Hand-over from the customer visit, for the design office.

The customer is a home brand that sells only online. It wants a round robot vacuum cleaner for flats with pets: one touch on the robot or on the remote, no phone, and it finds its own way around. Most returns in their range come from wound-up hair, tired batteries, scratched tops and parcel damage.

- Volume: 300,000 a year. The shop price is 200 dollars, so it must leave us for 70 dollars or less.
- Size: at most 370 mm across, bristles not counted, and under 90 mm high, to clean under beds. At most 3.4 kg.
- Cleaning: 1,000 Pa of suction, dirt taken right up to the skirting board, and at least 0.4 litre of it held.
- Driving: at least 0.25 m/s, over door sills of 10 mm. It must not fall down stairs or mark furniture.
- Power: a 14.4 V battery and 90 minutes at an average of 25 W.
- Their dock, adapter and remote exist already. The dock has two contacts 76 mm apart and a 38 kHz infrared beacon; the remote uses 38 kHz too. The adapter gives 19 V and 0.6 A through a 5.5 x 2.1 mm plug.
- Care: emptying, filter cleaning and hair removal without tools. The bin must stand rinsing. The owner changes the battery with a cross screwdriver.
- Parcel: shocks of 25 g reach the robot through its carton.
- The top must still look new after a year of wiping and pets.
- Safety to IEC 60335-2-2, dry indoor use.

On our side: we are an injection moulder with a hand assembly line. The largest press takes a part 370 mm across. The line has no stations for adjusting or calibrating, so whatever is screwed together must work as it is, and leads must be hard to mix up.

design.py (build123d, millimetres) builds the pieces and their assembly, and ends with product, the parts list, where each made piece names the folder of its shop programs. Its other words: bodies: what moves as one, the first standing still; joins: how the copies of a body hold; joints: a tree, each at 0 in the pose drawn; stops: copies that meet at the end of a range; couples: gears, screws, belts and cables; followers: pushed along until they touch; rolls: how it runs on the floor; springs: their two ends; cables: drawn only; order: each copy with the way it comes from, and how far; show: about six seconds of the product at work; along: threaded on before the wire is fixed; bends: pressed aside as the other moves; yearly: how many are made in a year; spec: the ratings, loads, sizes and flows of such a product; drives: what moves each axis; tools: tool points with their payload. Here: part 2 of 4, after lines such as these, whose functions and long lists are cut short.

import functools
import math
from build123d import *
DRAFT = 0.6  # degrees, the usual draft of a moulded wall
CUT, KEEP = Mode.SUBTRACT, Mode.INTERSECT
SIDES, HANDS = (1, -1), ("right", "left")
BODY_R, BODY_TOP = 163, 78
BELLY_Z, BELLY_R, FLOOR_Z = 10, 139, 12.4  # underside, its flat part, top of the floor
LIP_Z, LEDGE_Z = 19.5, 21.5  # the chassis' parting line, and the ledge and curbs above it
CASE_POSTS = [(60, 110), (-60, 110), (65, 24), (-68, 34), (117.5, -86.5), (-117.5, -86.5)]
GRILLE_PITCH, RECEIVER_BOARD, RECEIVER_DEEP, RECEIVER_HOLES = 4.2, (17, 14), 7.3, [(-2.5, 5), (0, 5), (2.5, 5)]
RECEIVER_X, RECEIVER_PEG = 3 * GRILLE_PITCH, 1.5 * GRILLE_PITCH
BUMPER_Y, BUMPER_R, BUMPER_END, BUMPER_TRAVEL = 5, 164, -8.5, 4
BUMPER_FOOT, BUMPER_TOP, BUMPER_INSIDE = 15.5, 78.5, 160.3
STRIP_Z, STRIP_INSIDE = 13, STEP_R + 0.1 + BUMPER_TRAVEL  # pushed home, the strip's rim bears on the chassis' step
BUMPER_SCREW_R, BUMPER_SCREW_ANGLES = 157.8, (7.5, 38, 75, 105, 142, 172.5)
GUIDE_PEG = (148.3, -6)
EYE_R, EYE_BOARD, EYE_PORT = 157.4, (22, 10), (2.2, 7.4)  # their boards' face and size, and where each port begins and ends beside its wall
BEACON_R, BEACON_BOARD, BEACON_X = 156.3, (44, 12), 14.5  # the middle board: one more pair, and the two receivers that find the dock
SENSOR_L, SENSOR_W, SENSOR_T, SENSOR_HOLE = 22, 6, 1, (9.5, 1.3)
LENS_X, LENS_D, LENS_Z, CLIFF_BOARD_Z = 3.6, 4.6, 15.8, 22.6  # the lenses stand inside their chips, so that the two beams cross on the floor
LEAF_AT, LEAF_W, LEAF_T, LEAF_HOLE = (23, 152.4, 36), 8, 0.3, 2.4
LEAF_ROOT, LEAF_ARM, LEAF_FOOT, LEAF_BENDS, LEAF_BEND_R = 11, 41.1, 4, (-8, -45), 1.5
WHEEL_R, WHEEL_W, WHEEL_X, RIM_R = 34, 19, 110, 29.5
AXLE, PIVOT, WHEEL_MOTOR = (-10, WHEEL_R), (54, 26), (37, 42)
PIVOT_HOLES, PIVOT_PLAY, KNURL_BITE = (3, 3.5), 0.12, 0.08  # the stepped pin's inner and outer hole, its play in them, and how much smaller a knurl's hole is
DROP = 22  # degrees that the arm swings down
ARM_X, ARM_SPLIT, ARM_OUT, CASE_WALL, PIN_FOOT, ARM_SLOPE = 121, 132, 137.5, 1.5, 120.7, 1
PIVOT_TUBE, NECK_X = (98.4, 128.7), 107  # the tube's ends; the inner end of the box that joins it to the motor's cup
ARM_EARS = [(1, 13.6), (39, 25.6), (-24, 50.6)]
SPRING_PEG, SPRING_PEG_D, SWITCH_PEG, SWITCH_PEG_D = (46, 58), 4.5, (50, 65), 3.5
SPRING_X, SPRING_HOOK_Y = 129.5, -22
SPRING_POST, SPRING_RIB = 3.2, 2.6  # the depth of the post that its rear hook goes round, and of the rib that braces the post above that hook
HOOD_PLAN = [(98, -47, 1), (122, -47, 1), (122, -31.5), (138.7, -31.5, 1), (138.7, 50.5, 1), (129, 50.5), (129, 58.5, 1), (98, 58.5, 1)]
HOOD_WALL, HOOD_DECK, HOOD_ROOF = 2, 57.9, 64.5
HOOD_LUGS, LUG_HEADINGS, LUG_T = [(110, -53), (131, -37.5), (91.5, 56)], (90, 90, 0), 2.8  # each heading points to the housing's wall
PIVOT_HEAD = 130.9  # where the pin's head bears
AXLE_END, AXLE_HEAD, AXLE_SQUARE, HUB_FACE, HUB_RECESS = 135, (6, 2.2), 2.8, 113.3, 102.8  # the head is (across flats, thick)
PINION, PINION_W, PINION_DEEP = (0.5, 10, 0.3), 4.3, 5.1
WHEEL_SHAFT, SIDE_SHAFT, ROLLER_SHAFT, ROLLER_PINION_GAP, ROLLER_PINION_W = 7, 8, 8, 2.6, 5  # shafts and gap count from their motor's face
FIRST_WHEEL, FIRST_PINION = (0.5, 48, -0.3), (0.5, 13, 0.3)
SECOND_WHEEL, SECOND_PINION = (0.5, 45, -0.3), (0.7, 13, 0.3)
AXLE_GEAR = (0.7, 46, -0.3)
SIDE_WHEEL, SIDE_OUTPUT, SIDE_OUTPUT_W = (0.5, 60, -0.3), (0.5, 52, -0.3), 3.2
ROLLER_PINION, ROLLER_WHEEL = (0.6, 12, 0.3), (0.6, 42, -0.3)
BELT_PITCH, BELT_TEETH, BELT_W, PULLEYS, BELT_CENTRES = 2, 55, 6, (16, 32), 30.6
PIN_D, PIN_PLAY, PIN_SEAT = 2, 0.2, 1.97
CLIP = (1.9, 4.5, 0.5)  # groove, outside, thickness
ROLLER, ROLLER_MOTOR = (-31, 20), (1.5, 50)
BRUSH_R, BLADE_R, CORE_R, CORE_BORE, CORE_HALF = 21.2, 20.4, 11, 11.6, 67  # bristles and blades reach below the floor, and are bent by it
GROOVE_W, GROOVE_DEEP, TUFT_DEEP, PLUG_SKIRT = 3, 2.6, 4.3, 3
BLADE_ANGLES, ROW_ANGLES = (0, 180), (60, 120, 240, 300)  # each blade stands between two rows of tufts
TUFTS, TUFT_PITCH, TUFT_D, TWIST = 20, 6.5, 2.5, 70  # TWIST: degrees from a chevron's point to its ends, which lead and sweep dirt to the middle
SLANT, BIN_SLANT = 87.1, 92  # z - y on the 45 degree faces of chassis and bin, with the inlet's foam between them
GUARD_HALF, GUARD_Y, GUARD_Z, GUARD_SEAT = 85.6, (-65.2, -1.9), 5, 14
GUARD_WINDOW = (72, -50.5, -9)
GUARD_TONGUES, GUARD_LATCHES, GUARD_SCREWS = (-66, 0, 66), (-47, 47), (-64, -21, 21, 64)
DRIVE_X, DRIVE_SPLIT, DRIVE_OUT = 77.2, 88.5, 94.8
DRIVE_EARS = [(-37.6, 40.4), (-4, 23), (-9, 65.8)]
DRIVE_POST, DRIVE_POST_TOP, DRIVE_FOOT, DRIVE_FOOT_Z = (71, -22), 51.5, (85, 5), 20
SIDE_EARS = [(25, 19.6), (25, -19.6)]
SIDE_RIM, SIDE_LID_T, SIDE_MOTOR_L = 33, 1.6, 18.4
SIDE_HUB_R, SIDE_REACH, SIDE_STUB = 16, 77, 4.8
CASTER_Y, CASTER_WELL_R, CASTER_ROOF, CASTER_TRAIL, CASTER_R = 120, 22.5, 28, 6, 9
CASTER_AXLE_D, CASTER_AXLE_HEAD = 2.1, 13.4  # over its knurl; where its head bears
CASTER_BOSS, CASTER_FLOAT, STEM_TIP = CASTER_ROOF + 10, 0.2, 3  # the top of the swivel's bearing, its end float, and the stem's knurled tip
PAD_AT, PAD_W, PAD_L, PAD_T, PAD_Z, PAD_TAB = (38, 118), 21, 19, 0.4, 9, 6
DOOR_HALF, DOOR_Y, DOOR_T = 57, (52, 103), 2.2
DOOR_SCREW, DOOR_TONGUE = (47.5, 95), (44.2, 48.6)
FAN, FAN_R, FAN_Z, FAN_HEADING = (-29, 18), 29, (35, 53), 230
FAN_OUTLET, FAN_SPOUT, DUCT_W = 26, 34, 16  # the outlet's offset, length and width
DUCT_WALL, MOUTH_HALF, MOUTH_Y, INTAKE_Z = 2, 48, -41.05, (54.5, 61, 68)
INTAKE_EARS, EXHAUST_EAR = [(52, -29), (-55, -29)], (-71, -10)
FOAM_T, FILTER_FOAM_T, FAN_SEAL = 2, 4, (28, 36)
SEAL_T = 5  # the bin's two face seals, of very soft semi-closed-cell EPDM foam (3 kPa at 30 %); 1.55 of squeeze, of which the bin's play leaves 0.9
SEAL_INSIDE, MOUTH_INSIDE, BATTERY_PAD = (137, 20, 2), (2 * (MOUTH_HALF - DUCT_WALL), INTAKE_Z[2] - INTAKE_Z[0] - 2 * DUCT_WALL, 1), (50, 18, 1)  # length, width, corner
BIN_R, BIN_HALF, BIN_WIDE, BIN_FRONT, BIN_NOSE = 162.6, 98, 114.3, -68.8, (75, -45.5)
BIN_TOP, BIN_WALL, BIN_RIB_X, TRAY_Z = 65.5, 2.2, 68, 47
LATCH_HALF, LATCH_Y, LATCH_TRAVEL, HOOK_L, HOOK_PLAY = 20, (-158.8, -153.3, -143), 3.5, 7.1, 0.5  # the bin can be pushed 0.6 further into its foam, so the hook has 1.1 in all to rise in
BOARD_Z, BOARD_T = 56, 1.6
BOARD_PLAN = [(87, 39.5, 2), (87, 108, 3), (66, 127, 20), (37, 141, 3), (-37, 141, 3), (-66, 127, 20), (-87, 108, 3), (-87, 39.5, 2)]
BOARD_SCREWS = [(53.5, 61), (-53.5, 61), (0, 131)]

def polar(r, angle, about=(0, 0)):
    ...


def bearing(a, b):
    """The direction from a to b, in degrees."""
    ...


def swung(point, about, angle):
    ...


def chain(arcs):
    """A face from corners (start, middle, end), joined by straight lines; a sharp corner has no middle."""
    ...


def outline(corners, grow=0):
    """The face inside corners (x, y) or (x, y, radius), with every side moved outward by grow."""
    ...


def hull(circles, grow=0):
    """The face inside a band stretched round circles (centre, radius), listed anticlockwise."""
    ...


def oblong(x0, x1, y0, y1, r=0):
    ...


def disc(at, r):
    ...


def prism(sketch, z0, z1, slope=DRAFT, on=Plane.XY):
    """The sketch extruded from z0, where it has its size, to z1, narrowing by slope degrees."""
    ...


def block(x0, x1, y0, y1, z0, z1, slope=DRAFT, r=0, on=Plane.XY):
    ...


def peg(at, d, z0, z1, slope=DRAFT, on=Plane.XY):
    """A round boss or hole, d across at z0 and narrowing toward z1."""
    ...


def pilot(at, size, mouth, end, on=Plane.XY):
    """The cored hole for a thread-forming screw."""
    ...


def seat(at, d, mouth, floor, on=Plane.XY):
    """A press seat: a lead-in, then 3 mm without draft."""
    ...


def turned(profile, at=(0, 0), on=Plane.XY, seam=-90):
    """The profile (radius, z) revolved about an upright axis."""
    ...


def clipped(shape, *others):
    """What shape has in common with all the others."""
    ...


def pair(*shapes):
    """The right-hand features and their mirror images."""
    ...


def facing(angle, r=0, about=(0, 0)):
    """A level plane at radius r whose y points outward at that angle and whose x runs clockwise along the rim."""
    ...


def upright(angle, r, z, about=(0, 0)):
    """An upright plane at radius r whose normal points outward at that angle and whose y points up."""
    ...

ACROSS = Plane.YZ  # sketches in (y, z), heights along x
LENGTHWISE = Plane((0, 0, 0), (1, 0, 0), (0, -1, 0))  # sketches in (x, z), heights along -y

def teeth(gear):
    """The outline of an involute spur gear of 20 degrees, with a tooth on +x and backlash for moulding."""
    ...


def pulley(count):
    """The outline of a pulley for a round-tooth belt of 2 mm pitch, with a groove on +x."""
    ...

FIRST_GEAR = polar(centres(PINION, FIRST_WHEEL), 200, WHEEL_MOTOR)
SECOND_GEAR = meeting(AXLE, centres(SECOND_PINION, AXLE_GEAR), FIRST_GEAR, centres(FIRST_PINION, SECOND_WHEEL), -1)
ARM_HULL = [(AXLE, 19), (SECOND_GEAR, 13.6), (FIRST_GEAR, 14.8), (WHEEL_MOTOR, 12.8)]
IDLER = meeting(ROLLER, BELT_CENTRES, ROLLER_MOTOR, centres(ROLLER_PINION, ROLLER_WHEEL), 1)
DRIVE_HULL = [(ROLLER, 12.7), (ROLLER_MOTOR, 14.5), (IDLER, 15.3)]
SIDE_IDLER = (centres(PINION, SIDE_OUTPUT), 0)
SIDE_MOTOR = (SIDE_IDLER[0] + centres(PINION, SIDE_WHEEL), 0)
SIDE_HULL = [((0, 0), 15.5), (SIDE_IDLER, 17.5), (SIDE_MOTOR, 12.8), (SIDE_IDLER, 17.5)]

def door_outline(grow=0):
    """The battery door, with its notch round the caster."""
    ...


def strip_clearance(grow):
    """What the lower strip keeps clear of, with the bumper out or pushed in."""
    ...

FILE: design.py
def make_lower_strip():
    middle, top = (0, BUMPER_Y), LIP_Z - 0.3
    screws = [polar(BUMPER_SCREW_R, a, middle) for a in BUMPER_SCREW_ANGLES]
    x, y = GUIDE_PEG
    with BuildPart() as strip:
        add(turned([(140, STRIP_Z - 0.8), (BUMPER_R - 0.4, STRIP_Z + 0.4, 1), (BUMPER_R - 0.2, BUMPER_FOOT), (140, BUMPER_FOOT)], middle))
        add(clipped(prism(strip_clearance(1.7), BUMPER_FOOT - 1, top), peg(middle, 2 * BUMPER_R - 4.6, 10, 20)))  # rim that rides under the chassis' ledge
        add([peg(at, 7.8, BUMPER_FOOT - 1, top) for at in screws])
        add([prism(strip_clearance(0), STRIP_Z - 2, 20), block(-200, 200, -200, BUMPER_END, STRIP_Z - 2, 20, -DRAFT)], mode=CUT)
        add(pair(block(x - 1.7, x + 2.7, BUMPER_END + 0.3, y + 2.2, STRIP_Z + 0.2, top), block(x - 1.5, x + 1.5, y - 1.5, y + 1.5, top - 1, LEDGE_Z, 0, r=0.6)))
        add([shape for at in screws for shape in (peg(at, 5.4, STRIP_Z - 2, top - 1.8), peg(at, 2.9, STRIP_Z, 20, 0))], mode=CUT)
    return strip.part


def leaf_path():
    """The corners of the leaf spring's middle line: root, arm, foot."""
    knee = (LEAF_ROOT / 2, LEAF_T / 2)
    toe = polar(LEAF_ARM, LEAF_BENDS[0], knee)
    return [(-LEAF_ROOT / 2, LEAF_T / 2), knee, toe, polar(LEAF_FOOT, sum(LEAF_BENDS), toe)]


def make_leaf_spring():
    """Drawn as the bumper holds it bent back; its seat is y = 0, with the screw hole at the origin."""
    heel, knee, toe, tip = leaf_path()
    with BuildPart() as leaf:
        with BuildSketch():
            with BuildLine():
                FilletPolyline(heel, knee, toe, tip, radius=LEAF_BEND_R + LEAF_T / 2)
            trace(line_width=LEAF_T)
        extrude(amount=LEAF_W / 2, both=True)
        add(peg((0, 0), LEAF_HOLE, -1, 1, 0, LENGTHWISE), mode=CUT)
    return leaf.part


def make_cliff_lens():
    """A plug in its window, a flange, and a dome toward the chip."""
    flange, dome_r, dome_high = 1, 2.7, 1.3
    with BuildPart() as lens:
        with Locations((0, 0, flange + dome_high - dome_r)):
            Sphere(dome_r, rotation=(0, 90, 0))
        split(bisect_by=Plane.XY.offset(flange))
        add([block(-2.75, 2.75, -2.45, 2.45, 0, flange, 0, r=0.6), peg((0, 0), LENS_D, 0, -1.3, 0)])
    return lens.part


def plain_board(length, width, *holes):
    with BuildPart() as board:
        with BuildSketch():
            Rectangle(length, width)
            for at in holes:
                add(disc(at, 0.75), mode=CUT)
        extrude(amount=SENSOR_T)
    return board.part


def make_cliff_board():
    return plain_board(SENSOR_L, SENSOR_W)


def make_eye_board():
    return plain_board(*EYE_BOARD)


def make_beacon_board():
    return plain_board(*BEACON_BOARD)


def make_receiver_board():
    return plain_board(*RECEIVER_BOARD, *[(s * RECEIVER_PEG, 0) for s in SIDES])


def make_main_board():
    with BuildPart() as board:
        with BuildSketch():
            add(outline(BOARD_PLAN))
            with Locations(*BOARD_SCREWS):
                Circle(1.5, mode=CUT)
            with Locations(*CASE_POSTS[:2]):
                Circle(4.5, mode=CUT)
        extrude(amount=BOARD_T)
    return board.part


# ---------------------------------------------------------------- wheel modules

DROP_SWITCH = (107, swung(SWITCH_PEG, PIVOT, DROP)[0] - SWITCH_PEG_D / 2 - 6.1)  # pressed when the wheel hangs
ARM_MOTOR_SCREWS = [polar(8.5, a, WHEEL_MOTOR) for a in (110, 290)]
DRIVE_HEADING = bearing(ROLLER_MOTOR, IDLER)
DRIVE_MOTOR_SCREWS = [polar(8, DRIVE_HEADING + a, ROLLER_MOTOR) for a in (90, 270)]


def ear(at, toward, r=2.7, reach=4):
    """A lug round a screw that runs into the wall of its piece."""
    return hull([(at, r), (polar(reach, bearing(at, toward), at), r + 0.3)])


def nearest(at, circles):
    return min(circles, key=lambda c: math.dist(at, c[0]) - c[1])[0]


def housing_lug(at, heading, gussets):
    """A foot round a screw, with gussets up the housing's wall."""
    on, top = facing(heading, 0, at), LEDGE_Z + LUG_T
    slope = prism(outline([(-1, LEDGE_Z), (6, LEDGE_Z), (6, top + 9), (-1, top)]), -5, 5, 0, ACROSS).moved(on.location)
    return [prism(outline([(-4.3, -3.2, 2), (4.3, -3.2, 2), (4.3, 5.5), (-4.3, 5.5)]), LEDGE_Z, top, on=on),
            *[clipped(block(s * 2.7, s * 4.2, -2, 5.4, top - 1, top + 10, on=on), slope) for s in gussets]]


def pivot_hole(end):
    """Through both walls of the housing, with a way in for the pin's head."""
    small, large = (d / 2 for d in PIVOT_HOLES)
    return turned([(0, 95.8), (small, 95.8), (small, ARM_X), (large, ARM_X), (large, PIVOT_HEAD), (2.5, PIVOT_HEAD), (2.5, end), (0, end)], PIVOT, ACROSS)


def pivot_bore():
    """The arm bears on a land at each end of its tube; the draft lies between them."""
    (small, large), (inner, outer) = (d / 2 for d in PIVOT_HOLES), PIVOT_TUBE
    return turned([(0, inner - 1), (small, inner - 1), (small, inner + 2.95), (large, outer - 2.95), (large, outer + 1), (0, outer + 1)], PIVOT, ACROSS)


@functools.cache
def make_right_wheel_housing():
    plan = [(x, -60) for x, *_ in HOOD_PLAN[:2]] + HOOD_PLAN[2:]
    arch = [(HOOD_PLAN[0][1] - 0.2, 0), (HOOD_PLAN[0][1] + 0.8, 2 * WHEEL_R + 1.6, 35), (26, 2 * WHEEL_R + 1.6, 35), (26.5, 0)]
    stop_y = swung(SWITCH_PEG, PIVOT, DROP)[0] - SWITCH_PEG_D / 2
    post_y = SPRING_HOOK_Y - SPRING_POST / 2
    with BuildPart() as housing:
        for grow, foot, mode in ((HOOD_WALL, LEDGE_Z, Mode.ADD), (0, LEDGE_Z - 1, CUT)):
            hood = clipped(prism(outline(arch, grow), 90, 130, 0, ACROSS), block(90, 121.9 + grow, -70, 40, foot, 80))
            deck = block(90, 145, -20, 70, foot, HOOD_DECK - HOOD_WALL + grow, 0)
            skirt = block(121, 145, -40, 0, foot, HOOD_DECK - HOOD_WALL + grow, 0)
            roof = block(125.4 - 1.6 * grow, 145, -40, 70, HOOD_DECK - 3, HOOD_ROOF - HOOD_WALL + grow)
            add(clipped(prism(outline(plan, grow), foot, 80), hood.fuse(deck, skirt, roof)), mode=mode)
        add([part for at, heading, gussets in zip(HOOD_LUGS, LUG_HEADINGS, (SIDES, SIDES, (-1,))) for part in housing_lug(at, heading, gussets)])
        # The saddle that the arm bears up into, its lower stop, the spring's hook with its rib, pegs for the drop switch
        add([block(121.9, 125.3, AXLE[0] - 6, AXLE[0] + 6, HOOD_DECK - 1, AXLE[1] + 16).cut(prism(hull(ARM_HULL), ARM_X, ARM_SPLIT, ARM_SLOPE, ACROSS)),
             block(116.5, 119.7, stop_y - 6, stop_y + 0.03, HOOD_DECK - 0.5, HOOD_DECK + 5.5),
             block(SPRING_X - 1.5, SPRING_X + 1.5, SPRING_HOOK_Y - 3.4, SPRING_HOOK_Y + 0.05, HOOD_ROOF - 1, SPRING_PEG[1] - 3),
             block(SPRING_X - 1.4, SPRING_X + 1.4, SPRING_HOOK_Y - 5.4, SPRING_HOOK_Y - 1, SPRING_PEG[1] - 3, SPRING_PEG[1] - 1.5, 0),
             block(124, 139.3, post_y - SPRING_RIB / 2, post_y + SPRING_RIB / 2, HOOD_ROOF - 1, SPRING_PEG[1] + 1),
             *[peg((DROP_SWITCH[0] + dx, DROP_SWITCH[1]), 2.04, HOOD_DECK - 0.5, HOOD_DECK + 3, 0) for dx in (-3.25, 3.25)]])
        add([block(SPRING_X - 2.5, SPRING_X + 2.5, SPRING_HOOK_Y - 7.2, SPRING_HOOK_Y - 3.25, SPRING_PEG[1] - 1.5, 70, -2),
             prism(outline([(120.3, 25), (125.7, 25), (125.7, 54.3), (109.6, 54.3), (109.6, 46.5), (120.3, 46.5)]), HOOD_DECK - 3, 70, -DRAFT),
             block(90, 99, 18, 50.8, LEDGE_Z - 1, HOOD_DECK - HOOD_WALL),
             pivot_hole(145), *[peg(at, 2.9, LEDGE_Z - 1, LEDGE_Z + LUG_T + 1, 0) for at in HOOD_LUGS]], mode=CUT)
    return housing.part


@functools.cache
def make_right_gearcase():
    inside, slope = ARM_X + CASE_WALL, ARM_SLOPE
    with BuildPart() as case:
        add([prism(hull(ARM_HULL), ARM_X, ARM_SPLIT, slope, ACROSS), *[prism(ear(at, nearest(at, ARM_HULL)), ARM_X, ARM_SPLIT, slope, ACROSS) for at in ARM_EARS],
             prism(hull([(WHEEL_MOTOR, 9), (SWITCH_PEG, 3)]), ARM_X, ARM_X + 4.2, slope, ACROSS)])
        # Pivot tube, and a box from it to the motor's half cup that takes the wheel's tilting moment
        add([*[peg(PIVOT, 7.4, ARM_X, x, on=ACROSS) for x in PIVOT_TUBE], *[prism(neck(), ARM_X, x, slope, ACROSS) for x in (NECK_X, PIVOT_TUBE[1] - 0.5)]])
        add([prism(neck_pocket(), x, floor, slope, ACROSS) for x, floor in ((NECK_X - 1, ARM_X), (PIVOT_TUBE[1] + 1, ARM_X + 2))], mode=CUT)
        # Pegs for switch and spring; the housing's wall keeps the spring's eye on its peg
        add([peg(SPRING_PEG, SPRING_PEG_D, ARM_X + 2, ARM_OUT, on=ACROSS), peg(SWITCH_PEG, SWITCH_PEG_D + 0.1, ARM_X, 110.5, on=ACROSS)])
        add([prism(hull(ARM_HULL, -CASE_WALL), inside, ARM_SPLIT + 1, -slope, ACROSS), peg(WHEEL_MOTOR, 24.6, ARM_X, NECK_X - 1, -DRAFT, ACROSS)], mode=CUT)
        add([peg(AXLE, 11.4, ARM_X, 129.9, on=ACROSS), peg(AXLE, 11.4, ARM_X, 113.5, on=ACROSS),
             peg(FIRST_GEAR, 4.4, ARM_X + 1, 123, 0, ACROSS), peg(SECOND_GEAR, 3.9, ARM_X + 1, 126.5, on=ACROSS),
             peg(FIRST_GEAR, 3.8, ARM_X, PIN_FOOT - 0.7, 0, ACROSS), peg(SECOND_GEAR, 3.8, ARM_X, PIN_FOOT - 0.7, 0, ACROSS)])
        # Seats of the bushes, pins and motor
        add([seat(AXLE, 7.92, 113.5, 117.5, ACROSS), seat(AXLE, 7.92, 129.9, 125.9, ACROSS), peg(AXLE, 5.6, 126, 117, on=ACROSS), pivot_bore(),
             peg(WHEEL_MOTOR, 6.5, 120, 124, 0, ACROSS), *[peg(at, 2.8, 120, 124, 0, ACROSS) for at in ARM_MOTOR_SCREWS],
             peg(FIRST_GEAR, PIN_SEAT, PIN_FOOT, 124, 0, ACROSS), seat(SECOND_GEAR, PIN_SEAT, 126.5, PIN_FOOT, ACROSS), *[pilot(at, 2.2, ARM_SPLIT + 0.5, ARM_X - 0.5, ACROSS) for at in ARM_EARS]], mode=CUT)
    return case.part


NECK = facing(bearing(WHEEL_MOTOR, PIVOT), 0, WHEEL_MOTOR).location  # in (y, z); its y runs from the motor to the pivot


def neck():
    with BuildSketch() as plan:
        add(hull([(WHEEL_MOTOR, 14.2), (PIVOT, 3.95)]))
        add(oblong(-20, 20, -2, 30).moved(NECK), mode=KEEP)
    return plan.face()


def neck_pocket():
    return outline([(-6.6, 14.3, 0.8), (6.6, 14.3, 0.8), (4.1, 19.3, 0.8), (-4.1, 19.3, 0.8)]).moved(NECK)


def case_cover(circles, ears, split, outside, wall, pins):
    """The lid of a gearcase: a shallow tray with ears, and a boss for each pin (place, face)."""
    with BuildPart() as cover:
        add(prism(hull(circles, -0.11), split, outside, on=ACROSS))
        fillet(cover.faces().sort_by(Axis.X)[-1].edges(), 1)
        add([prism(ear(at, nearest(at, circles), 2.6), split, split + 1.8, 0, ACROSS) for at in ears])
        add(prism(hull(circles, -1.45), split - 0.5, outside - wall, on=ACROSS), mode=CUT)
        add([peg(at, 4.2, outside - 1, face, on=ACROSS) for at, face in pins])
        add([peg(at, PIN_D + 0.04, face - 1, outside - 0.7, 0, ACROSS) for at, face in pins] + [peg(at, 2.4, split - 1, split + 1.9, 0, ACROSS) for at in ears], mode=CUT)
    return cover.part


@functools.cache
def make_right_gear_cover():
    return case_cover(ARM_HULL, ARM_EARS, ARM_SPLIT, ARM_OUT, CASE_WALL, [(FIRST_GEAR, 130.2), (SECOND_GEAR, 135.4)])


def left_hand(right):
    with BuildPart() as left:
        add(right)
        mirror(about=Plane.YZ, mode=Mode.REPLACE)
    return left.part


def make_left_wheel_housing():
    return left_hand(make_right_wheel_housing())


def make_left_gearcase():
    return left_hand(make_right_gearcase())


def make_left_gear_cover():
    return left_hand(make_right_gear_cover())


def pinion(gear, width, shaft, depth):
    """Pressed on the knurled end of a motor's shaft, until that meets the floor of its bore."""
    bore = (shaft - KNURL_BITE) / 2
    with BuildPart() as part:
        extrude(teeth(gear), width, dir=(0, 0, 1))
        add(peg((0, 0), shaft + 1.9, width, depth + 1, 0))
        add(turned([(0, -1), (bore + 0.25, -1), (bore + 0.25, 0), (bore, 0.5), (bore, depth), (0, depth)]), mode=CUT)
    return part.part


def compound_gear(wheel, wheel_width, small, small_width):
    """A wheel with a thinned web, and the next stage's pinion on it; it runs on a pin."""
    web_r = wheel[0] * wheel[1] / 2 - 2.4
    with BuildPart() as gear:
        extrude(teeth(wheel), wheel_width, dir=(0, 0, 1))
        extrude(small, wheel_width + small_width, dir=(0, 0, 1))
        add(turned([(3, -1), (web_r, -1), (web_r - 0.3, wheel_width - 1.8), (3.3, wheel_width - 1.8)]), mode=CUT)
        Cylinder((PIN_D + PIN_PLAY) / 2, 40, mode=CUT)
    return gear.part


def make_motor_pinion():
    return pinion(PINION, PINION_W, 2, PINION_DEEP)


def make_first_gear():
    return compound_gear(FIRST_WHEEL, 3, teeth(FIRST_PINION), 3.8)


def make_second_gear():
    return compound_gear(SECOND_WHEEL, 3, teeth(SECOND_PINION), 5.5)


def make_axle_gear():
    """The axle's square head lies in its face."""
    width, (flats, deep) = 4.6, AXLE_HEAD
    with BuildPart() as gear:
        extrude(teeth(AXLE_GEAR), width, dir=(0, 0, 1))
        add(peg((0, 0), 8, 0, -0.3, 0))
        add([turned([(hub, z), (13.2, z), (12.9, z + way * 2.3), (hub + 0.3, z + way * 2.3)]) for z, way, hub in ((-1, 1, 5.4), (width + 1, -1, 5.7))], mode=CUT)
        Cylinder(2.06, 20, mode=CUT)
        add(block(-flats / 2 - 0.02, flats / 2 + 0.02, -flats / 2 - 0.02, flats / 2 + 0.02, width - deep, width + 1, 0), mode=CUT)
    return gear.part


# z = 0 is under the head; the shoulder stops the hub, and the groove takes a DIN 6799 clip of size 1.9
AXLE_FOOT = AXLE_END - AXLE_HEAD[1]
AXLE_SHOULDER, AXLE_FLATS_END = HUB_FACE - AXLE_FOOT, HUB_RECESS + 0.2 - AXLE_FOOT
AXLE_GROOVE, AXLE_TIP = (AXLE_FLATS_END - 0.85, AXLE_FLATS_END - 0.25), AXLE_FLATS_END - 2.1
AXLE_TIP_R = 1.18  # under the standard's 2.5 across, so that the groove can be rolled
AXLE_PROFILE = [(0, AXLE_TIP), (0.9, AXLE_TIP), (AXLE_TIP_R, AXLE_TIP + 0.3), (AXLE_TIP_R, AXLE_FLATS_END), (1.98, AXLE_FLATS_END), (1.98, -2.7), (2.1, -2.4), (2.1, 0),
                (4.1, 0), (4.1, AXLE_HEAD[1]), (0, AXLE_HEAD[1])]


def make_wheel_axle():
    """A square head drives it and a square end drives the hub; a knurl under the head keeps the gear on."""
    with BuildPart() as axle:
        add(turned(AXLE_PROFILE))
        for flats, z0, z1 in ((AXLE_HEAD[0], 0, 3), (AXLE_SQUARE, AXLE_FLATS_END, AXLE_SHOULDER)):
            add(block(-5, 5, -5, 5, z0, z1, 0).cut(block(-flats / 2, flats / 2, -flats / 2, flats / 2, z0, z1, 0)), mode=CUT)
        add(turned([(CLIP[0] / 2, AXLE_GROOVE[0]), (2, AXLE_GROOVE[0]), (2, AXLE_GROOVE[1]), (CLIP[0] / 2, AXLE_GROOVE[1])]), mode=CUT)
    return axle.part


def pin_profile(d, length, knurl, less=0.12):
    """A headed pin that is d across the knurl under its head, and less beyond."""
    r, shank = d / 2, (d - less) / 2
    return [(0, -length), (shank - 0.25, -length), (shank, 0.6 - length), (shank, -knurl - 0.3), (r, -knurl), (r, 0), (r + 0.6, 0), (r + 0.6, 0.5), (r + 0.4, 0.7), (0, 0.7)]


PIVOT_D, PIVOT_L, PIVOT_TIP = PIVOT_HOLES[1] + KNURL_BITE, 35.6, (PIVOT_HOLES[0] - PIVOT_PLAY) / 2

PIVOT_PROFILE = [(0, -PIVOT_L), (PIVOT_TIP - 0.25, -PIVOT_L), (PIVOT_TIP, 0.6 - PIVOT_L), (PIVOT_TIP, -6.5), *pin_profile(PIVOT_D, 6.5, 1.7, KNURL_BITE + PIVOT_PLAY)[2:]]


def make_pivot_pin():
    with BuildPart() as pin:
        add(turned(PIVOT_PROFILE))
    return pin.part


def tyre_keys():
    return [block(RIM_R - 1, RIM_R + 0.9, -1.5, 1.5, -WHEEL_W / 2, WHEEL_W / 2).rotate(Axis.Z, 30 + 60 * k) for k in range(6)]


def make_wheel_hub():
    """A square hole for the axle, and a recess for its clip."""
    half, face, floor, square = WHEEL_W / 2, HUB_FACE - WHEEL_X, HUB_RECESS - WHEEL_X, AXLE_SQUARE / 2 + 0.02
    with BuildPart() as hub:
        add(turned([(0, -half), (RIM_R + 0.1, -half), (RIM_R - 0.1, half), (RIM_R - 1.9, half), (RIM_R - 2.1, 2 - half), (7, 2 - half), (6.8, floor + 2), (4.2, floor + 2), (4, face), (0, face)]))
        add([block(3.5, RIM_R - 1.5, -0.7, 0.7, 1 - half, 2).rotate(Axis.Z, 60 * k) for k in range(6)] + tyre_keys())
        add([peg((0, 0), 10, -half - 1, floor), block(-square, square, -square, square, floor - 1, face + 1, 0)], mode=CUT)
    return hub.part


def make_tyre():
    """Moulded on to the hub's rim and keys."""
    half, count, tread = WHEEL_W / 2, 22, 2.2
    with BuildPart() as tyre:
        add(turned([(RIM_R + 0.1, -half), (WHEEL_R, -half, 1.2), (WHEEL_R, half, 1.2), (RIM_R - 0.1, half)]))
        groove = outline([(WHEEL_R - tread, -1.5), (WHEEL_R + 1, -2.4), (WHEEL_R + 1, 2.4), (WHEEL_R - tread, 1.5)])
        add([prism(groove, s * 0.6, s * (half + 1), 0).rotate(Axis.Z, (k + 0.25 + s / 4) * 360 / count + 180 / count / 2) for k in range(count) for s in SIDES] + tyre_keys(), mode=CUT)
    return tyre.part


SPRING_WIRE, SPRING_D, SPRING_COILS, SPRING_FREE, SPRING_TENSION = 0.8, 6.5, 48, 49, 3.5  # the free length counts inside the hooks; the initial tension is in newtons
SPRING_ENDS = (SPRING_HOOK_Y - SPRING_POST, SPRING_PEG[0] + SPRING_PEG_D / 2)  # its hooks bear on the far sides of post and peg
SPRING_FITTED = SPRING_ENDS[1] - SPRING_ENDS[0]


def coil(outer, wire, length):
    with BuildPart() as spring:
        with BuildSketch():
            Circle(outer / 2)
            Circle(outer / 2 - wire, mode=CUT)
        extrude(amount=length)
    return spring.part


def make_wheel_spring():
    return coil(SPRING_D, SPRING_WIRE, SPRING_FITTED)


# ---------------------------------------------------------------- roller, its drive and its guard

def make_drive_case():
    inside = DRIVE_X + 1.8
    x, y = DRIVE_POST
    with BuildPart() as case:
        add([prism(hull(DRIVE_HULL), DRIVE_X, DRIVE_SPLIT, on=ACROSS), *[prism(ear(at, nearest(at, DRIVE_HULL)), DRIVE_X, DRIVE_SPLIT, on=ACROSS) for at in DRIVE_EARS]])
        # A foot for the screw from below, and a fork for the one from above
        add([block(DRIVE_FOOT[1] - 3.1, DRIVE_FOOT[1] + 3.1, DRIVE_FOOT_Z - 0.08, 37, DRIVE_X, DRIVE_SPLIT, on=ACROSS),
             block(y - 4, y + 4, DRIVE_POST_TOP - 0.05, DRIVE_POST_TOP + 2.05, DRIVE_X, x - 3.5, on=ACROSS)])
        add([prism(hull(DRIVE_HULL, -CASE_WALL), inside, DRIVE_SPLIT + 1, -DRAFT, ACROSS), block(y - 1.45, y + 1.45, DRIVE_POST_TOP - 1, DRIVE_POST_TOP + 3, x + 1.5, x - 5, -DRAFT, on=ACROSS),
             block(DRIVE_FOOT[1] - 1.3, DRIVE_FOOT[1] + 1.3, DRIVE_FOOT_Z + 1.5, 31.5, DRIVE_X - 1, DRIVE_FOOT[0] - 2.8, on=ACROSS)], mode=CUT)
        add([peg(ROLLER, 23.6, inside - 1, inside + 5, on=ACROSS), peg(IDLER, 4.6, inside - 1, 79.8, 0, ACROSS)])
        add([seat(ROLLER, 18.91, inside + 5, inside, ACROSS), peg(ROLLER, 15.5, DRIVE_X - 1, inside + 1, 0, ACROSS), peg(ROLLER_MOTOR, 10.1, DRIVE_X - 1, inside + 1, 0, ACROSS),
             peg(IDLER, PIN_SEAT, DRIVE_X + 0.8, 81, 0, ACROSS), *[peg(at, 2.8, DRIVE_X - 1, inside + 1, 0, ACROSS) for at in DRIVE_MOTOR_SCREWS],
             *[pilot(at, 2.2, DRIVE_SPLIT + 0.5, DRIVE_X - 0.5, ACROSS) for at in DRIVE_EARS], pilot(DRIVE_FOOT, 3, DRIVE_FOOT_Z - 0.5, DRIVE_FOOT_Z + 10)], mode=CUT)
    return case.part


def make_drive_cover():
    with BuildPart() as cover:
        add(case_cover(DRIVE_HULL, DRIVE_EARS, DRIVE_SPLIT, DRIVE_OUT, 1.8, [(IDLER, 92)]))
        add(peg(ROLLER, 4.2, DRIVE_SPLIT, DRIVE_OUT + 1, 0, ACROSS), mode=CUT)
    return cover.part


def make_roller_pinion():
    return pinion(ROLLER_PINION, ROLLER_PINION_W, 2.3, ROLLER_SHAFT - ROLLER_PINION_GAP)


def make_pulley_gear():
    return compound_gear(ROLLER_WHEEL, 4, pulley(PULLEYS[0]), 7.8)


def make_roller_pulley():
    """z = 0 is the shoulder against its bearing; the journal has a square socket for the roller."""
    with BuildPart() as part:
        add([peg((0, 0), 10.08, 0, -6.6, 0), peg((0, 0), 12, 0, 0.8, 0), prism(pulley(PULLEYS[1]), 0.8, 7.6, 0), peg((0, 0), 21.6, 7.6, 8.7, 0)])
        add(turned([(2, 2.8), (7.2, 2.8), (7.3, 9), (2, 9)]), mode=CUT)
        add(peg((0, 0), 4, 8, 10.8, 0))
        add([block(-2.65, 2.65, -2.65, 2.65, -7, -0.6, r=0.3), peg((0, 0), 1.6, 11, 2.8, 0)], mode=CUT)
    return part.part


def tuft_places():
    """(z, angle) of the roller's tufts, in chevrons."""
    along = [(k + 0.5) * TUFT_PITCH for k in range(-TUFTS // 2, TUFTS // 2)]
    return [(z, row - TWIST * (abs(z) / (CORE_HALF - 1) - 0.5)) for row in ROW_ANGLES for z in along]


def blade_seat(play=0):
    """The V-shaped groove for the blade that stands toward +x; its walls draw that way."""
    throw, half = CORE_R * math.sin(math.radians(TWIST / 2)), GROOVE_W / 2 - play
    end = CORE_HALF + (-play if play else 1)
    line = [(throw * (1 - 2 * abs(z) / (CORE_HALF - 1)), z) for z in (-end, 0, end)]
    plan = outline([(y + half, z) for y, z in line] + [(y - half, z) for y, z in line[::-1]])
    return prism(plan, CORE_R + 1, 1, on=ACROSS).cut(peg((0, 0), 2 * (CORE_R - GROOVE_DEEP + play), -70, 70, 0))


def roller_core_moulding():
    with BuildPart() as core:
        add(turned([(CORE_BORE / 2, -CORE_HALF), (CORE_R, -CORE_HALF), (CORE_R, CORE_HALF), (CORE_BORE / 2, CORE_HALF), (CORE_BORE / 2 - 0.6, 0)]))
        add([blade_seat().rotate(Axis.Z, angle) for angle in BLADE_ANGLES], mode=CUT)
    return core.part


def make_roller_core():
    r, floor = TUFT_D / 2, CORE_R - TUFT_DEEP
    hole = turned([(0, floor - 0.6 * r), (r, floor), (r, CORE_R + 1), (0, CORE_R + 1)])
    with BuildPart() as core:
        add(roller_core_moulding())
        add([hole.moved(upright(angle, 0, z).location) for z, angle in tuft_places()], mode=CUT)
    return core.part


def chevron(section, reach):
    """The section screwed out to both sides from the roller's middle, the way that the roller turns."""
    start = section.rotate(Axis.Z, -TWIST / 2)
    half = Solid.extrude_linear_with_rotation(start, (0, 0, 0), (0, 0, reach), TWIST * reach / (CORE_HALF - 1)).mirror(Plane.XZ)
    return half.fuse(half.mirror(Plane.XY))


def make_roller_blade():
    """A fin on a tongue that is glued into the core's groove; the plugs' skirts hold the tongue's ends down."""
    fin = outline([(CORE_R - 0.8, -0.8), (BLADE_R, -0.55), (BLADE_R, 0.55), (CORE_R - 0.8, 0.8)])
    with BuildPart() as blade:
        add(clipped(blade_seat(0.03), peg((0, 0), 2 * CORE_R, -70, 70, 0)))
        add(chevron(fin, CORE_HALF - PLUG_SKIRT - 0.5))
    return blade.part


def end_plug(stub):
    """A plug in the end of the core, whose end face is z = 0, with a skirt over it; stub is the profile beyond the flange."""
    bore, skirt = CORE_BORE / 2 - 0.05, CORE_R + 0.03
    return turned([(0, 0), (bore - 1.7, 0), (bore - 1.6, -PLUG_SKIRT), (bore - 0.3, -PLUG_SKIRT), (bore, 0.4 - PLUG_SKIRT), (bore, 0), (skirt, 0), (skirt, 0.4 - PLUG_SKIRT), (skirt + 0.3, -PLUG_SKIRT),
                   (12.9, -PLUG_SKIRT), (13, 0), (13, 2, 0.6), *stub])


def make_drive_plug():
    with BuildPart() as plug:
        add([end_plug([(3.9, 2), (3.8, 10), (0, 10)]), block(-2.55, 2.55, -2.55, 2.55, 10, 15, r=0.6)])
        add([peg((0, 0), 3.8, -1, 8.5), peg((0, 0), 1.8, 16, 10, 0)], mode=CUT)
    return plug.part


def make_idle_plug():
    """Its pin is pressed in from inside, up to the head."""
    with BuildPart() as plug:
        add(end_plug([(3.6, 2), (3.5, 7.5), (0, 7.5)]))
        add(peg((0, 0), ROLLER_PIN_D - KNURL_BITE, -1, 8, 0), mode=CUT)
    return plug.part


ROLLER_PIN_D = 3.1  # over its knurl; the shank runs in a 3 mm bush with 0.06 of play
ROLLER_PIN_PROFILE = pin_profile(ROLLER_PIN_D, 12, 6, 0.16)


def make_roller_pin():
    with BuildPart() as pin:
        add(turned(ROLLER_PIN_PROFILE))
    return pin.part


def make_bearing_cap():
    with BuildPart() as cap:
        add(block(-7.1, 7.1, -6.9, 6.9, 0, 6, r=3))
        add([seat((0, 0), 5.92, 0, 4), peg((0, 0), 3.6, 3, 4.8, 0), turned([(4.4, 1.6), (5.5, 1.6), (5.56, 7), (4.34, 7)])], mode=CUT)
    return cap.part


LIP_SCREW_Y, LIP_HALF, LIP_HOLE = -54.3, 70, 4.2
LIP_SECTION = [(GUARD_WINDOW[1] + y, GUARD_Z + z) for y, z in ((-7.2, 2), (0.2, 2), (0.2, -0.4), (-1.3, -5.4), (-0.4, -5.4), (1.2, -0.5), (1.2, 3.15), (-7.2, 3.15))]


def make_guard():
    back, front = GUARD_Y
    half, window_back, window_front = GUARD_WINDOW
    top = GUARD_SEAT - 0.1
    section = [(front, BELLY_Z), (front, FLOOR_Z + 0.1), (front - 0.25, 30), (back + 0.25, 30), (back, BELLY_Z), (back + 3, GUARD_Z, 2), (front - 4.5, GUARD_Z, 2)]
    # A U-shaped latch with a barb, whose end the finger pulls forward
    latch = [(-58, GUARD_Z + 1), (-58.2, 20.3, 3.2), (-64.8, 20.3, 3.2), (-65, 15.4), (-66.5, 12.8), (-66.5, 12.3), (-65, 12.3), (-64.9, GUARD_Z - 0.4, 0.5), (-63.7, GUARD_Z - 0.4, 0.5),
             (-63.5, 19, 1.9), (-59.5, 19, 1.9), (-59.3, GUARD_Z + 1)]
    with BuildPart() as guard:
        ends = block(-GUARD_HALF, GUARD_HALF, -80, 10, BELLY_Z, top).fuse(block(-GUARD_HALF, GUARD_HALF, -80, 10, BELLY_Z, 0, 12))
        add(clipped(prism(outline(section), -90, 90, 0, ACROSS), ends))
        hollow = [(front - 2, BELLY_Z + 0.6), (front - 1.8, 30), (back + 1.8, 30), (back + 2, BELLY_Z + 0.6), (back + 4.2, GUARD_Z + 2), (front - 5.4, GUARD_Z + 2)]
        add(clipped(prism(outline(hollow), -90, 90, 0, ACROSS), block(2 - GUARD_HALF, GUARD_HALF - 2, -80, 10, top + 1, 0, 6)), mode=CUT)
        add([block(-half, half, window_back, window_front, GUARD_Z - 1, 12, 0, r=2), prism(disc(ROLLER, 13), DRIVE_X - 0.3, 90, 0, ACROSS),
             block(DRIVE_X - 0.3, 90, ROLLER[0] - 13.2, ROLLER[0] + 16, FLOOR_Z, 20, 0),
             *[block(x - 8.5, x + 8.5, back - 1, -59.1, BELLY_Z, z, -DRAFT) for x in GUARD_LATCHES for z in (0, 20)]], mode=CUT)
        add([clipped(prism(outline(latch), x - 8, x + 8, 0, ACROSS), block(x - 7, x + 7, -70, -50, BELLY_Z, 21).fuse(block(x - 7, x + 7, -70, -50, BELLY_Z, 0))) for x in GUARD_LATCHES])
        # Tongues over the chassis' floor, and the saddle and stop of the roller's bearing cap
        add([block(x - 5, x + 5, front - 1.5, front + 3.2, FLOOR_Z + 0.1, top, 0) for x in GUARD_TONGUES]
            + [block(-79, -77.2, ROLLER[0] - 6, ROLLER[0] + 6, GUARD_Z + 1, ROLLER[1] - 6.9), block(-82.7, -80.8, ROLLER[0] - 5.5, ROLLER[0] + 5.5, GUARD_Z + 1, ROLLER[1] - 1)])
        add([shape for x in GUARD_SCREWS for shape in (peg((x, LIP_SCREW_Y), 4.6, 0, GUARD_Z + 0.8, 0), peg((x, LIP_SCREW_Y), 2.4, 0, GUARD_Z + 3, 0))], mode=CUT)
    return guard.part


def make_guard_lip():
    """Trails on the floor behind the roller."""
    with BuildPart() as lip:
        add(prism(outline(LIP_SECTION), -LIP_HALF, LIP_HALF, 0, ACROSS))
        add([peg((x, LIP_SCREW_Y), LIP_HOLE, 0, 10, 0) for x in GUARD_SCREWS], mode=CUT)
    return lip.part


def make_lip_clamp():
    """Pinches the lip, and is the ramp that leads dirt up to the inlet; its spigots pass through the lip and stand on the guard."""
    z = GUARD_Z + 3
    with BuildPart() as clamp:
        ramp = outline([(-50.2, z), (-50.3, z + 1), (-52.3, 13.4), (-56.6, 19), (-57.6, 19), (-57.6, 17.6), (-53.9, 12.8), (-52.1, z + 1), (-52, z)])
        add(clipped(prism(ramp, -80, 80, 0, ACROSS), block(-LIP_HALF, LIP_HALF, -70, -40, z, 20)))
        under = prism(outline([(-51.2, 0), (-51.2, z + 1), (-53, 13.2), (-57.3, 18.6), (-57.3, 0)]), -80, 80, 0, ACROSS)
        add([clipped(peg((x, LIP_SCREW_Y), 4.6, z, 19, -DRAFT), under) for x in GUARD_SCREWS])
        add([peg((x, LIP_SCREW_Y), LIP_HOLE - 0.2, z, GUARD_Z + 2, 0) for x in GUARD_SCREWS])
        add([pilot((x, LIP_SCREW_Y), 2.2, z - 1.5, z + 5.2) for x in GUARD_SCREWS], mode=CUT)
    return clamp.part


# ---------------------------------------------------------------- side brushes; x points from the brush to its motor

SIDE_MOTOR_SCREWS = [(SIDE_MOTOR[0], y) for y in (8.5, -8.5)]
STUB_END, JOURNAL_END, SIDE_FLOOR = 7.8, 12.2, LEDGE_Z + CASE_WALL
TUFT_ROOT, TUFT_Z, TUFT_DROOP, SIDE_TUFT_D = 8.5, 9, 9, 3.6


def make_side_case():
    with BuildPart() as case:
        add([prism(hull(SIDE_HULL), SIDE_RIM, LEDGE_Z), *[prism(ear(at, SIDE_IDLER, 3), SIDE_RIM, SIDE_RIM - SIDE_LID_T, 0) for at in SIDE_EARS]])
        add(prism(hull(SIDE_HULL, -1.35), SIDE_RIM + 1, SIDE_FLOOR), mode=CUT)
        add([peg((0, 0), 10.3, LEDGE_Z + 0.5, JOURNAL_END), peg((0, 0), 10.3, LEDGE_Z + 0.5, SIDE_FLOOR + 0.3, 0), peg(SIDE_IDLER, 4.4, LEDGE_Z - 1.5, SIDE_FLOOR, 0), peg(SIDE_IDLER, 3.8, SIDE_FLOOR - 1, SIDE_FLOOR + 0.7, 0)])
        add([peg((0, 0), 7.45, SIDE_FLOOR + 1, JOURNAL_END - 1), peg(SIDE_IDLER, PIN_SEAT, LEDGE_Z - 0.3, SIDE_RIM, 0), *[peg(at, 2.9, LEDGE_Z, SIDE_RIM + 1, 0) for at in SIDE_EARS]], mode=CUT)
    return case.part


def make_side_lid():
    top = SIDE_RIM + SIDE_LID_T
    with BuildPart() as lid:
        add([prism(hull(SIDE_HULL), SIDE_RIM, top, 0), *[prism(ear(at, SIDE_IDLER, 3), SIDE_RIM, top, 0) for at in SIDE_EARS], peg(SIDE_IDLER, 4.4, SIDE_RIM, SIDE_RIM - 1.8, 0)])
        add([peg(SIDE_IDLER, PIN_D + 0.04, SIDE_RIM - 3, SIDE_RIM + 0.4, 0), peg(SIDE_MOTOR, 6.1, SIDE_RIM - 1, top + 1, 0),
             *[peg(at, 2.2, SIDE_RIM - 1, top + 1, 0) for at in SIDE_MOTOR_SCREWS], *[peg(at, 2.9, SIDE_RIM - 1, top + 1, 0) for at in SIDE_EARS]], mode=CUT)
    return lid.part


def make_side_gear():
    return compound_gear(SIDE_WHEEL, 3, teeth(PINION), 4.1)


def make_brush_shaft():
    """Output gear, journal and square stub in one."""
    z = SIDE_FLOOR + 0.5
    with BuildPart() as shaft:
        add([prism(teeth(SIDE_OUTPUT), z, z + SIDE_OUTPUT_W, 0), peg((0, 0), 7.2, z, JOURNAL_END), block(-SIDE_STUB / 2, SIDE_STUB / 2, -SIDE_STUB / 2, SIDE_STUB / 2, JOURNAL_END, STUB_END, r=0.5)])
        add([turned([(4, z + 5), (10.5, z + 5), (10.2, z + 1.8), (4.3, z + 1.8)]), peg((0, 0), 3.8, z + 5, STUB_END + 7.5), pilot((0, 0), 2.2, STUB_END - 0.5, STUB_END + 6.3)], mode=CUT)
    return shaft.part


def tuft_plane(angle):
    """At the root of a side brush's tuft, with z along it."""
    level = upright(angle, TUFT_ROOT, TUFT_Z)
    return Plane(level.location * Rot(TUFT_DROOP, 0, 0))


def brush_hub_moulding():
    top, low = JOURNAL_END - 0.3, 4.4
    with BuildPart() as hub:
        add(turned([(0, STUB_END - 1.4), (4.3, STUB_END - 1.4), (5.3, low), (SIDE_HUB_R - 0.1, low, 3), (SIDE_HUB_R, top), (0, top)]))
        add(turned([(6.3, top + 1), (SIDE_HUB_R - 1.7, top + 1), (SIDE_HUB_R - 1.8, low + 2, 1.5), (6.4, low + 2)]), mode=CUT)
        lobe = clipped(block(SIDE_HUB_R - 1.2, SIDE_HUB_R + 1.8, -3.1, 3.1, top, low + 0.5, r=1), prism(oblong(-3.3, 3.3, low + 0.6, top + 9, 2.4), 0, 20, 0, ACROSS))
        add([part.rotate(Axis.Z, 120 * k) for k in range(3) for part in (lobe, block(5, SIDE_HUB_R - 1, -2.8, 2.8, low + 1.5, top - 0.3))])
        play = SIDE_STUB / 2 + 0.06
        add([block(-play, play, -play, play, top + 1, STUB_END, r=0.3), peg((0, 0), 2.4, low, top, 0)], mode=CUT)
    return hub.part


def make_brush_hub():
    with BuildPart() as hub:
        add(brush_hub_moulding())
        add([peg((0, 0), SIDE_TUFT_D, 0, 12, 0, tuft_plane(120 * k)) for k in range(3)], mode=CUT)
    return hub.part


# ---------------------------------------------------------------- caster, pads, battery door

CASTER_AXLE = (-CASTER_TRAIL, CASTER_R)
STEM_SHOULDER = CASTER_ROOF - CASTER_BOSS - CASTER_FLOAT
STEM_PROFILE = [(0, STEM_SHOULDER - 6.5), (STEM_TIP / 2 - 0.3, STEM_SHOULDER - 6.5), (STEM_TIP / 2, STEM_SHOULDER - 5.9), (STEM_TIP / 2, STEM_SHOULDER), (1.95, STEM_SHOULDER), (1.95, 0),
                (3, 0), (3, 0.8), (2.7, 1.1), (0, 1.1)]
CASTER_AXLE_PROFILE = pin_profile(CASTER_AXLE_D, 26, 4.6)


def caster_axle_hole(start, end):
    return peg(CASTER_AXLE, CASTER_AXLE_D - KNURL_BITE, start, end, 0, ACROSS)


def caster_head_seat(end):
    return peg(CASTER_AXLE, CASTER_AXLE_D + 1.4, CASTER_AXLE_HEAD, end, 0, ACROSS)


def caster_bowl(inset, top):
    """A drum on a cone that leans back to the roller; its front rises at 37 degrees, and lifts the robot on to a sill."""
    r, low, waist = CASTER_WELL_R - 1.5 - inset, 3.6 + inset, 14 + 0.7 * inset
    with BuildPart() as bowl:
        for at, radius, z in (((0, 0.26 * inset - CASTER_TRAIL), 13.2 - 0.63 * inset, low), ((0, 0), r, waist)):
            with BuildSketch(Plane.XY.offset(z)):
                add(disc(at, radius))
        loft(ruled=True)
        add(turned([(0, waist), (r, waist), (r + 0.012 * (top - waist), top), (0, top)]))
    return bowl.part


def make_caster_cup():
    top, floor = CASTER_ROOF - 5, 4.6
    y, z = CASTER_AXLE
    within = caster_bowl(1, 30)
    with BuildPart() as cup:
        add(caster_bowl(0, top))
        add(caster_bowl(1.9, top + 1), mode=CUT)
        add([clipped(block(-9.9, 9.9, y - 16, y + 11.3, floor - 1, z + CASTER_R + 2.6, r=3), within), clipped(block(-20, 20, y - 2.2, y + 2.2, floor - 1, z + 2.4), within),
             peg((0, 0), 8, z + CASTER_R + 2, CASTER_ROOF)])
        add([block(-8.1, 8.1, y - 9.7, y + 9.7, 0, z + CASTER_R + 0.8, r=1.5), caster_axle_hole(-25, 25), caster_head_seat(25),
             peg((0, 0), STEM_TIP - KNURL_BITE, z + CASTER_R + 2.6, CASTER_ROOF + 1, 0)], mode=CUT)
    return cup.part


def make_caster_roller():
    half = 7.7
    with BuildPart() as roller:
        with BuildSketch(Plane.XZ):
            add(chain([((CASTER_R - 2, -half + 0.4), (CASTER_R, 0), (CASTER_R - 2, half - 0.4)),
                       *[(p, None, p) for p in ((5.4, half - 0.4), (5.6 - 0.3, 1), (3, 1), (2.8, half), (1.1, half), (1.1, -half), (2.8, -half), (3, -1), (5.3, -1), (5.4, 0.4 - half))]]))
        revolve(axis=Axis.Z)
    return roller.part


def make_caster_stem():
    """The cup is pushed on to its knurled tip as far as the shoulder."""
    with BuildPart() as stem:
        add(turned(STEM_PROFILE))
    return stem.part


def make_caster_axle():
    with BuildPart() as axle:
        add(turned(CASTER_AXLE_PROFILE))
    return axle.part


PAD_BEND_R, PAD_FOLD, PAD_GRIP = 0.4, 2.4, FLOOR_Z - PAD_Z
PAD_EDGE = PAD_W / 2 - 0.1 - PAD_BEND_R - PAD_T  # where the flat face ends
PAD_RISE = PAD_GRIP - PAD_BEND_R + math.pi / 2 * (PAD_BEND_R + PAD_T / 2) + PAD_FOLD  # the top of a tab before it is folded


def pad_bend(z, way):
    """A quarter turn from a level face at z into the right-hand tab, which lies above it (way 1) or below it (way -1)."""
    r, centre = PAD_BEND_R, (PAD_EDGE, z + way * PAD_BEND_R)
    section = chain([tuple(polar(r + PAD_T, -way * a, centre) for a in (90, 45, 0)), tuple(polar(r, -way * a, centre) for a in (0, 45, 90))])
    return prism(section, -PAD_TAB / 2, PAD_TAB / 2, 0, LENGTHWISE)


def pad_blank(top=PAD_RISE):
    """The pad as it leaves the die, with straight tabs; z = 0 lies on the chassis' plinth."""
    with BuildPart() as pad:
        add(block(-PAD_EDGE, PAD_EDGE, -PAD_L / 2, PAD_L / 2, -PAD_T, 0, 0, r=1.5))
        add(pair(pad_bend(0, 1), block(PAD_EDGE + PAD_BEND_R, PAD_EDGE + PAD_BEND_R + PAD_T, -PAD_TAB / 2, PAD_TAB / 2, PAD_BEND_R, top, 0)))
    return pad.part


def make_charging_pad():
    """Its tabs are folded over the chassis' floor."""
    with BuildPart() as pad:
        add(pad_blank(PAD_GRIP - PAD_BEND_R))
        add(pair(pad_bend(PAD_GRIP, -1), block(PAD_EDGE - PAD_FOLD, PAD_EDGE, -PAD_TAB / 2, PAD_TAB / 2, PAD_GRIP, PAD_GRIP + PAD_T, 0)))
    return pad.part


def make_battery_door():
    top = BELLY_Z + DOOR_T
    with BuildPart() as door:
        add(prism(door_outline(), BELLY_Z, top, 0))
        add(pair(peg(DOOR_SCREW, 7.6, top - 1, 13.6, 0), block(*DOOR_TONGUE, DOOR_Y[0], DOOR_Y[0] + 2.2, top - 1, top + 1.6, 0), block(*DOOR_TONGUE, DOOR_Y[0] - 3, DOOR_Y[0] + 1, top, top + 1.6, 0)))
        add(pair(peg(DOOR_SCREW, 5.4, BELLY_Z - 1, top, 0), peg(DOOR_SCREW, 2.9, BELLY_Z, 15, 0)), mode=CUT)
    return door.part


def make_battery_pad():
    with BuildPart() as pad:
        with BuildSketch():
            RectangleRounded(*BATTERY_PAD)
        extrude(amount=FOAM_T)
    return pad.part


# ---------------------------------------------------------------- ducts

SPOUT = facing(FAN_HEADING, FAN_SPOUT, polar(FAN_OUTLET, FAN_HEADING - 90, FAN))  # the blower's outlet; y points downstream
DUCT_MID = sum(FAN_Z) / 2


def duct_half(plan, split, face):
    """A shallow tray from the seam at split to its face; the lower half has a tongue and the upper a rebate, for the ultrasonic weld."""
    way = math.copysign(1, face - split)
    with BuildPart() as half:
        add(prism(outline(plan), split, face))
        fillet(half.faces().sort_by(Axis.Z)[-1 if way > 0 else 0].edges(), 2.6)
        if way < 0:
            add(prism(outline(plan, -1.05), split, split + 1, 0))
        add(prism(outline(plan, -DUCT_WALL), split - 1.5 * way, face - way * DUCT_WALL), mode=CUT)
        if way > 0:
            add(prism(outline(plan, -1), split - 1, split + 1.05, 0), mode=CUT)
    return half.part


def intake_half(face):
    nose_r = MOUTH_HALF + FAN[0]
    corner = (MOUTH_HALF, -35)
    slope = bearing(corner, FAN) - math.degrees(math.asin(nose_r / math.dist(corner, FAN)))
    apex = (-MOUTH_HALF, corner[1] - 2 * MOUTH_HALF * math.tan(math.radians(slope)), nose_r)
    half = duct_half([(-MOUTH_HALF, -55, 4), (MOUTH_HALF, -55, 4), (*corner, 6), apex], INTAKE_Z[1], face)
    return clipped(half, block(-60, 60, MOUTH_Y, 80, INTAKE_Z[1] + math.copysign(2, INTAKE_Z[1] - face), 2 * face - INTAKE_Z[1]))


def make_intake_tray():
    with BuildPart() as tray:
        add(intake_half(INTAKE_Z[0]))
        add([prism(ear(at, (0, at[1]), 3, reach), INTAKE_Z[1], INTAKE_Z[1] - 2, 0) for at, reach in zip(INTAKE_EARS, (6.6, 5))])
        add([peg(FAN, 28, 50, INTAKE_Z[0] + 2.5, 0), *[peg(at, 2.9, 58, 62, 0) for at in INTAKE_EARS]], mode=CUT)
    return tray.part


def make_intake_lid():
    with BuildPart() as lid:
        add(intake_half(INTAKE_Z[2]))
    return lid.part


def make_mouth_seal():
    """A rubber frame over the intake's mouth; its face carries the foam that the bin presses on."""
    low, _, high = INTAKE_Z
    ring = lambda grow: oblong(-MOUTH_HALF - grow, MOUTH_HALF + grow, low - grow, high + grow, 2.6 + grow)
    with BuildPart() as seal:
        add(prism(ring(3), -MOUTH_Y - 4, 1 - MOUTH_Y, 0, LENGTHWISE))
        add([prism(ring(-0.04), -MOUTH_Y - 5, -MOUTH_Y, 0, LENGTHWISE), prism(ring(-1.8), -MOUTH_Y, 2 - MOUTH_Y, 0, LENGTHWISE)], mode=CUT)
    return seal.part


def seal_outside(inside):
    return tuple(size + grow * SEAL_T for size, grow in zip(inside, (2, 2, 1)))


def face_seal(inside):
    with BuildPart() as seal:
        with BuildSketch():
            RectangleRounded(*seal_outside(inside))
            RectangleRounded(*inside, mode=CUT)
        extrude(amount=SEAL_T)
    return seal.part


def make_mouth_foam():
    return face_seal(MOUTH_INSIDE)


def make_fan_seal():
    with BuildPart() as seal:
        with BuildSketch():
            Circle(FAN_SEAL[1] / 2)
            Circle(FAN_SEAL[0] / 2, mode=CUT)
        extrude(amount=FOAM_T)
    return seal.part


def exhaust_plan():
    start = [tuple(SPOUT.from_local_coords((x, -8, 0)))[:2] for x in (DUCT_W / 2, -DUCT_W / 2)]
    lane = (-78.8 - DUCT_W, -78.8)
    bends = [(x, y0 + (x - x0) * math.tan(math.radians(FAN_HEADING)), r) for (x0, y0), x, r in zip(start, lane, (20, 5))]
    return [(*start[0], 4), bends[0], (lane[0], -50, 3), (-123, -50, 20), (-156, -64.8, 4), (-145, -88, 4), (-108, -50 - DUCT_W, 20), (lane[1], -50 - DUCT_W, 14), bends[1], (*start[1], 4)]


def exhaust_ends(shape, face):
    """Opens the duct at the blower's spout and behind the grille."""
    behind, beyond = DUCT_MID + math.copysign(2, DUCT_MID - face), 2 * face - DUCT_MID
    return clipped(shape, peg((0, 0), 2 * BODY_R - 10.4, behind, beyond)).cut(block(-20, 20, -20, 0.2, behind, beyond, -DRAFT, on=SPOUT))


def make_exhaust_tray():
    with BuildPart() as tray:
        add(exhaust_ends(duct_half(exhaust_plan(), DUCT_MID, FAN_Z[0]), FAN_Z[0]))
    return tray.part


def make_exhaust_lid():
    with BuildPart() as lid:
        add(exhaust_ends(duct_half(exhaust_plan(), DUCT_MID, FAN_Z[1]), FAN_Z[1]))
        add(prism(ear(EXHAUST_EAR, polar(10, 165, EXHAUST_EAR), 3, 4.6), DUCT_MID, DUCT_MID + 2, 0).cut(prism(outline(exhaust_plan(), -0.6), *FAN_Z, 0)))
        add(peg(EXHAUST_EAR, 2.9, DUCT_MID - 1, DUCT_MID + 3, 0), mode=CUT)
    return lid.part


def spout_section(grow):
    return oblong(-DUCT_W / 2 - grow, DUCT_W / 2 + grow, -(FAN_Z[1] - FAN_Z[0]) / 2 - grow, (FAN_Z[1] - FAN_Z[0]) / 2 + grow, 2.6 + grow)


def make_duct_sleeve():
    """Stretched over the blower's spout and the exhaust duct."""
    with BuildPart() as sleeve:
        add(prism(spout_section(1.2), -5.5, 5.5, 0))
        add(prism(spout_section(-0.25), -6, 6, 0), mode=CUT)
    return sleeve.part


# ---------------------------------------------------------------- bin

BIN_CORNER = (BIN_WIDE, -113)
BIN_SIDE = ((100, BIN_FRONT), BIN_CORNER)
LID_CATCH = facing(bearing(*BIN_SIDE) + 90, 0, tuple((a + b) / 2 for a, b in zip(*BIN_SIDE)))  # on the right wall; y points outward
POCKET_FRONT = LATCH_Y[2] + 0.4
LATCH_SPRING_Y, LATCH_SEAT_Z, LATCH_Z = -151, 15.4, (42, BIN_TOP - 2)
LATCH_SPRING_WIRE, LATCH_SPRING_D, LATCH_SPRING_COILS, LATCH_SPRING_FREE = 0.6, 7, 10, 32


def bin_plan(grow=0, pocket=False):
    """The bin seen from above, at its rim; with pocket, the line that the lid seals on, which runs round the latch over its cap."""
    side = [(*BIN_NOSE, 3), (BIN_NOSE[0], BIN_FRONT), *BIN_SIDE, (BIN_WIDE, -170)]
    with BuildSketch() as plan:
        add(outline(side + [(-x, *rest) for x, *rest in side[::-1]], grow))
        add(disc((0, 0), BIN_R + grow).rotate(Axis.Z, 180), mode=KEEP)
        if pocket:
            add(oblong(1 + grow - LATCH_HALF, LATCH_HALF - 1 - grow, -180, POCKET_FRONT - 1.4 - grow), mode=CUT)
    return plan.face()

def bin_hull(inset):
    """The bin's outside, or with an inset the room in it."""
    top = BIN_TOP + bool(inset)
    belly = turned([(0, BELLY_Z + inset), (BELLY_R - inset / 8, BELLY_Z + inset), (BODY_R + 5, 15 + inset * 1.03), (BODY_R + 5, 80), (0, 80)], seam=90)
    front = prism(outline([(BIN_FRONT - 0.5 - inset, 0), (BIN_FRONT - 0.5 - inset + 0.2, BIN_FRONT - 0.3 - inset + BIN_SLANT + inset * 1.41),
                           (-40, -40 + BIN_SLANT + inset * 1.41), (-40, 0)]), -120, 120, 0, ACROSS)
    steps = pair(block(BIN_HALF - inset, 130, -170, -40, LIP_Z + 0.2 + inset, 0, -DRAFT))
    return clipped(prism(bin_plan(-inset), top, 5), belly).cut(clipped(front, block(inset - BIN_NOSE[0] - 0.2, BIN_NOSE[0] - inset + 0.2, -100, 0, 0, 80, 0)), *steps)
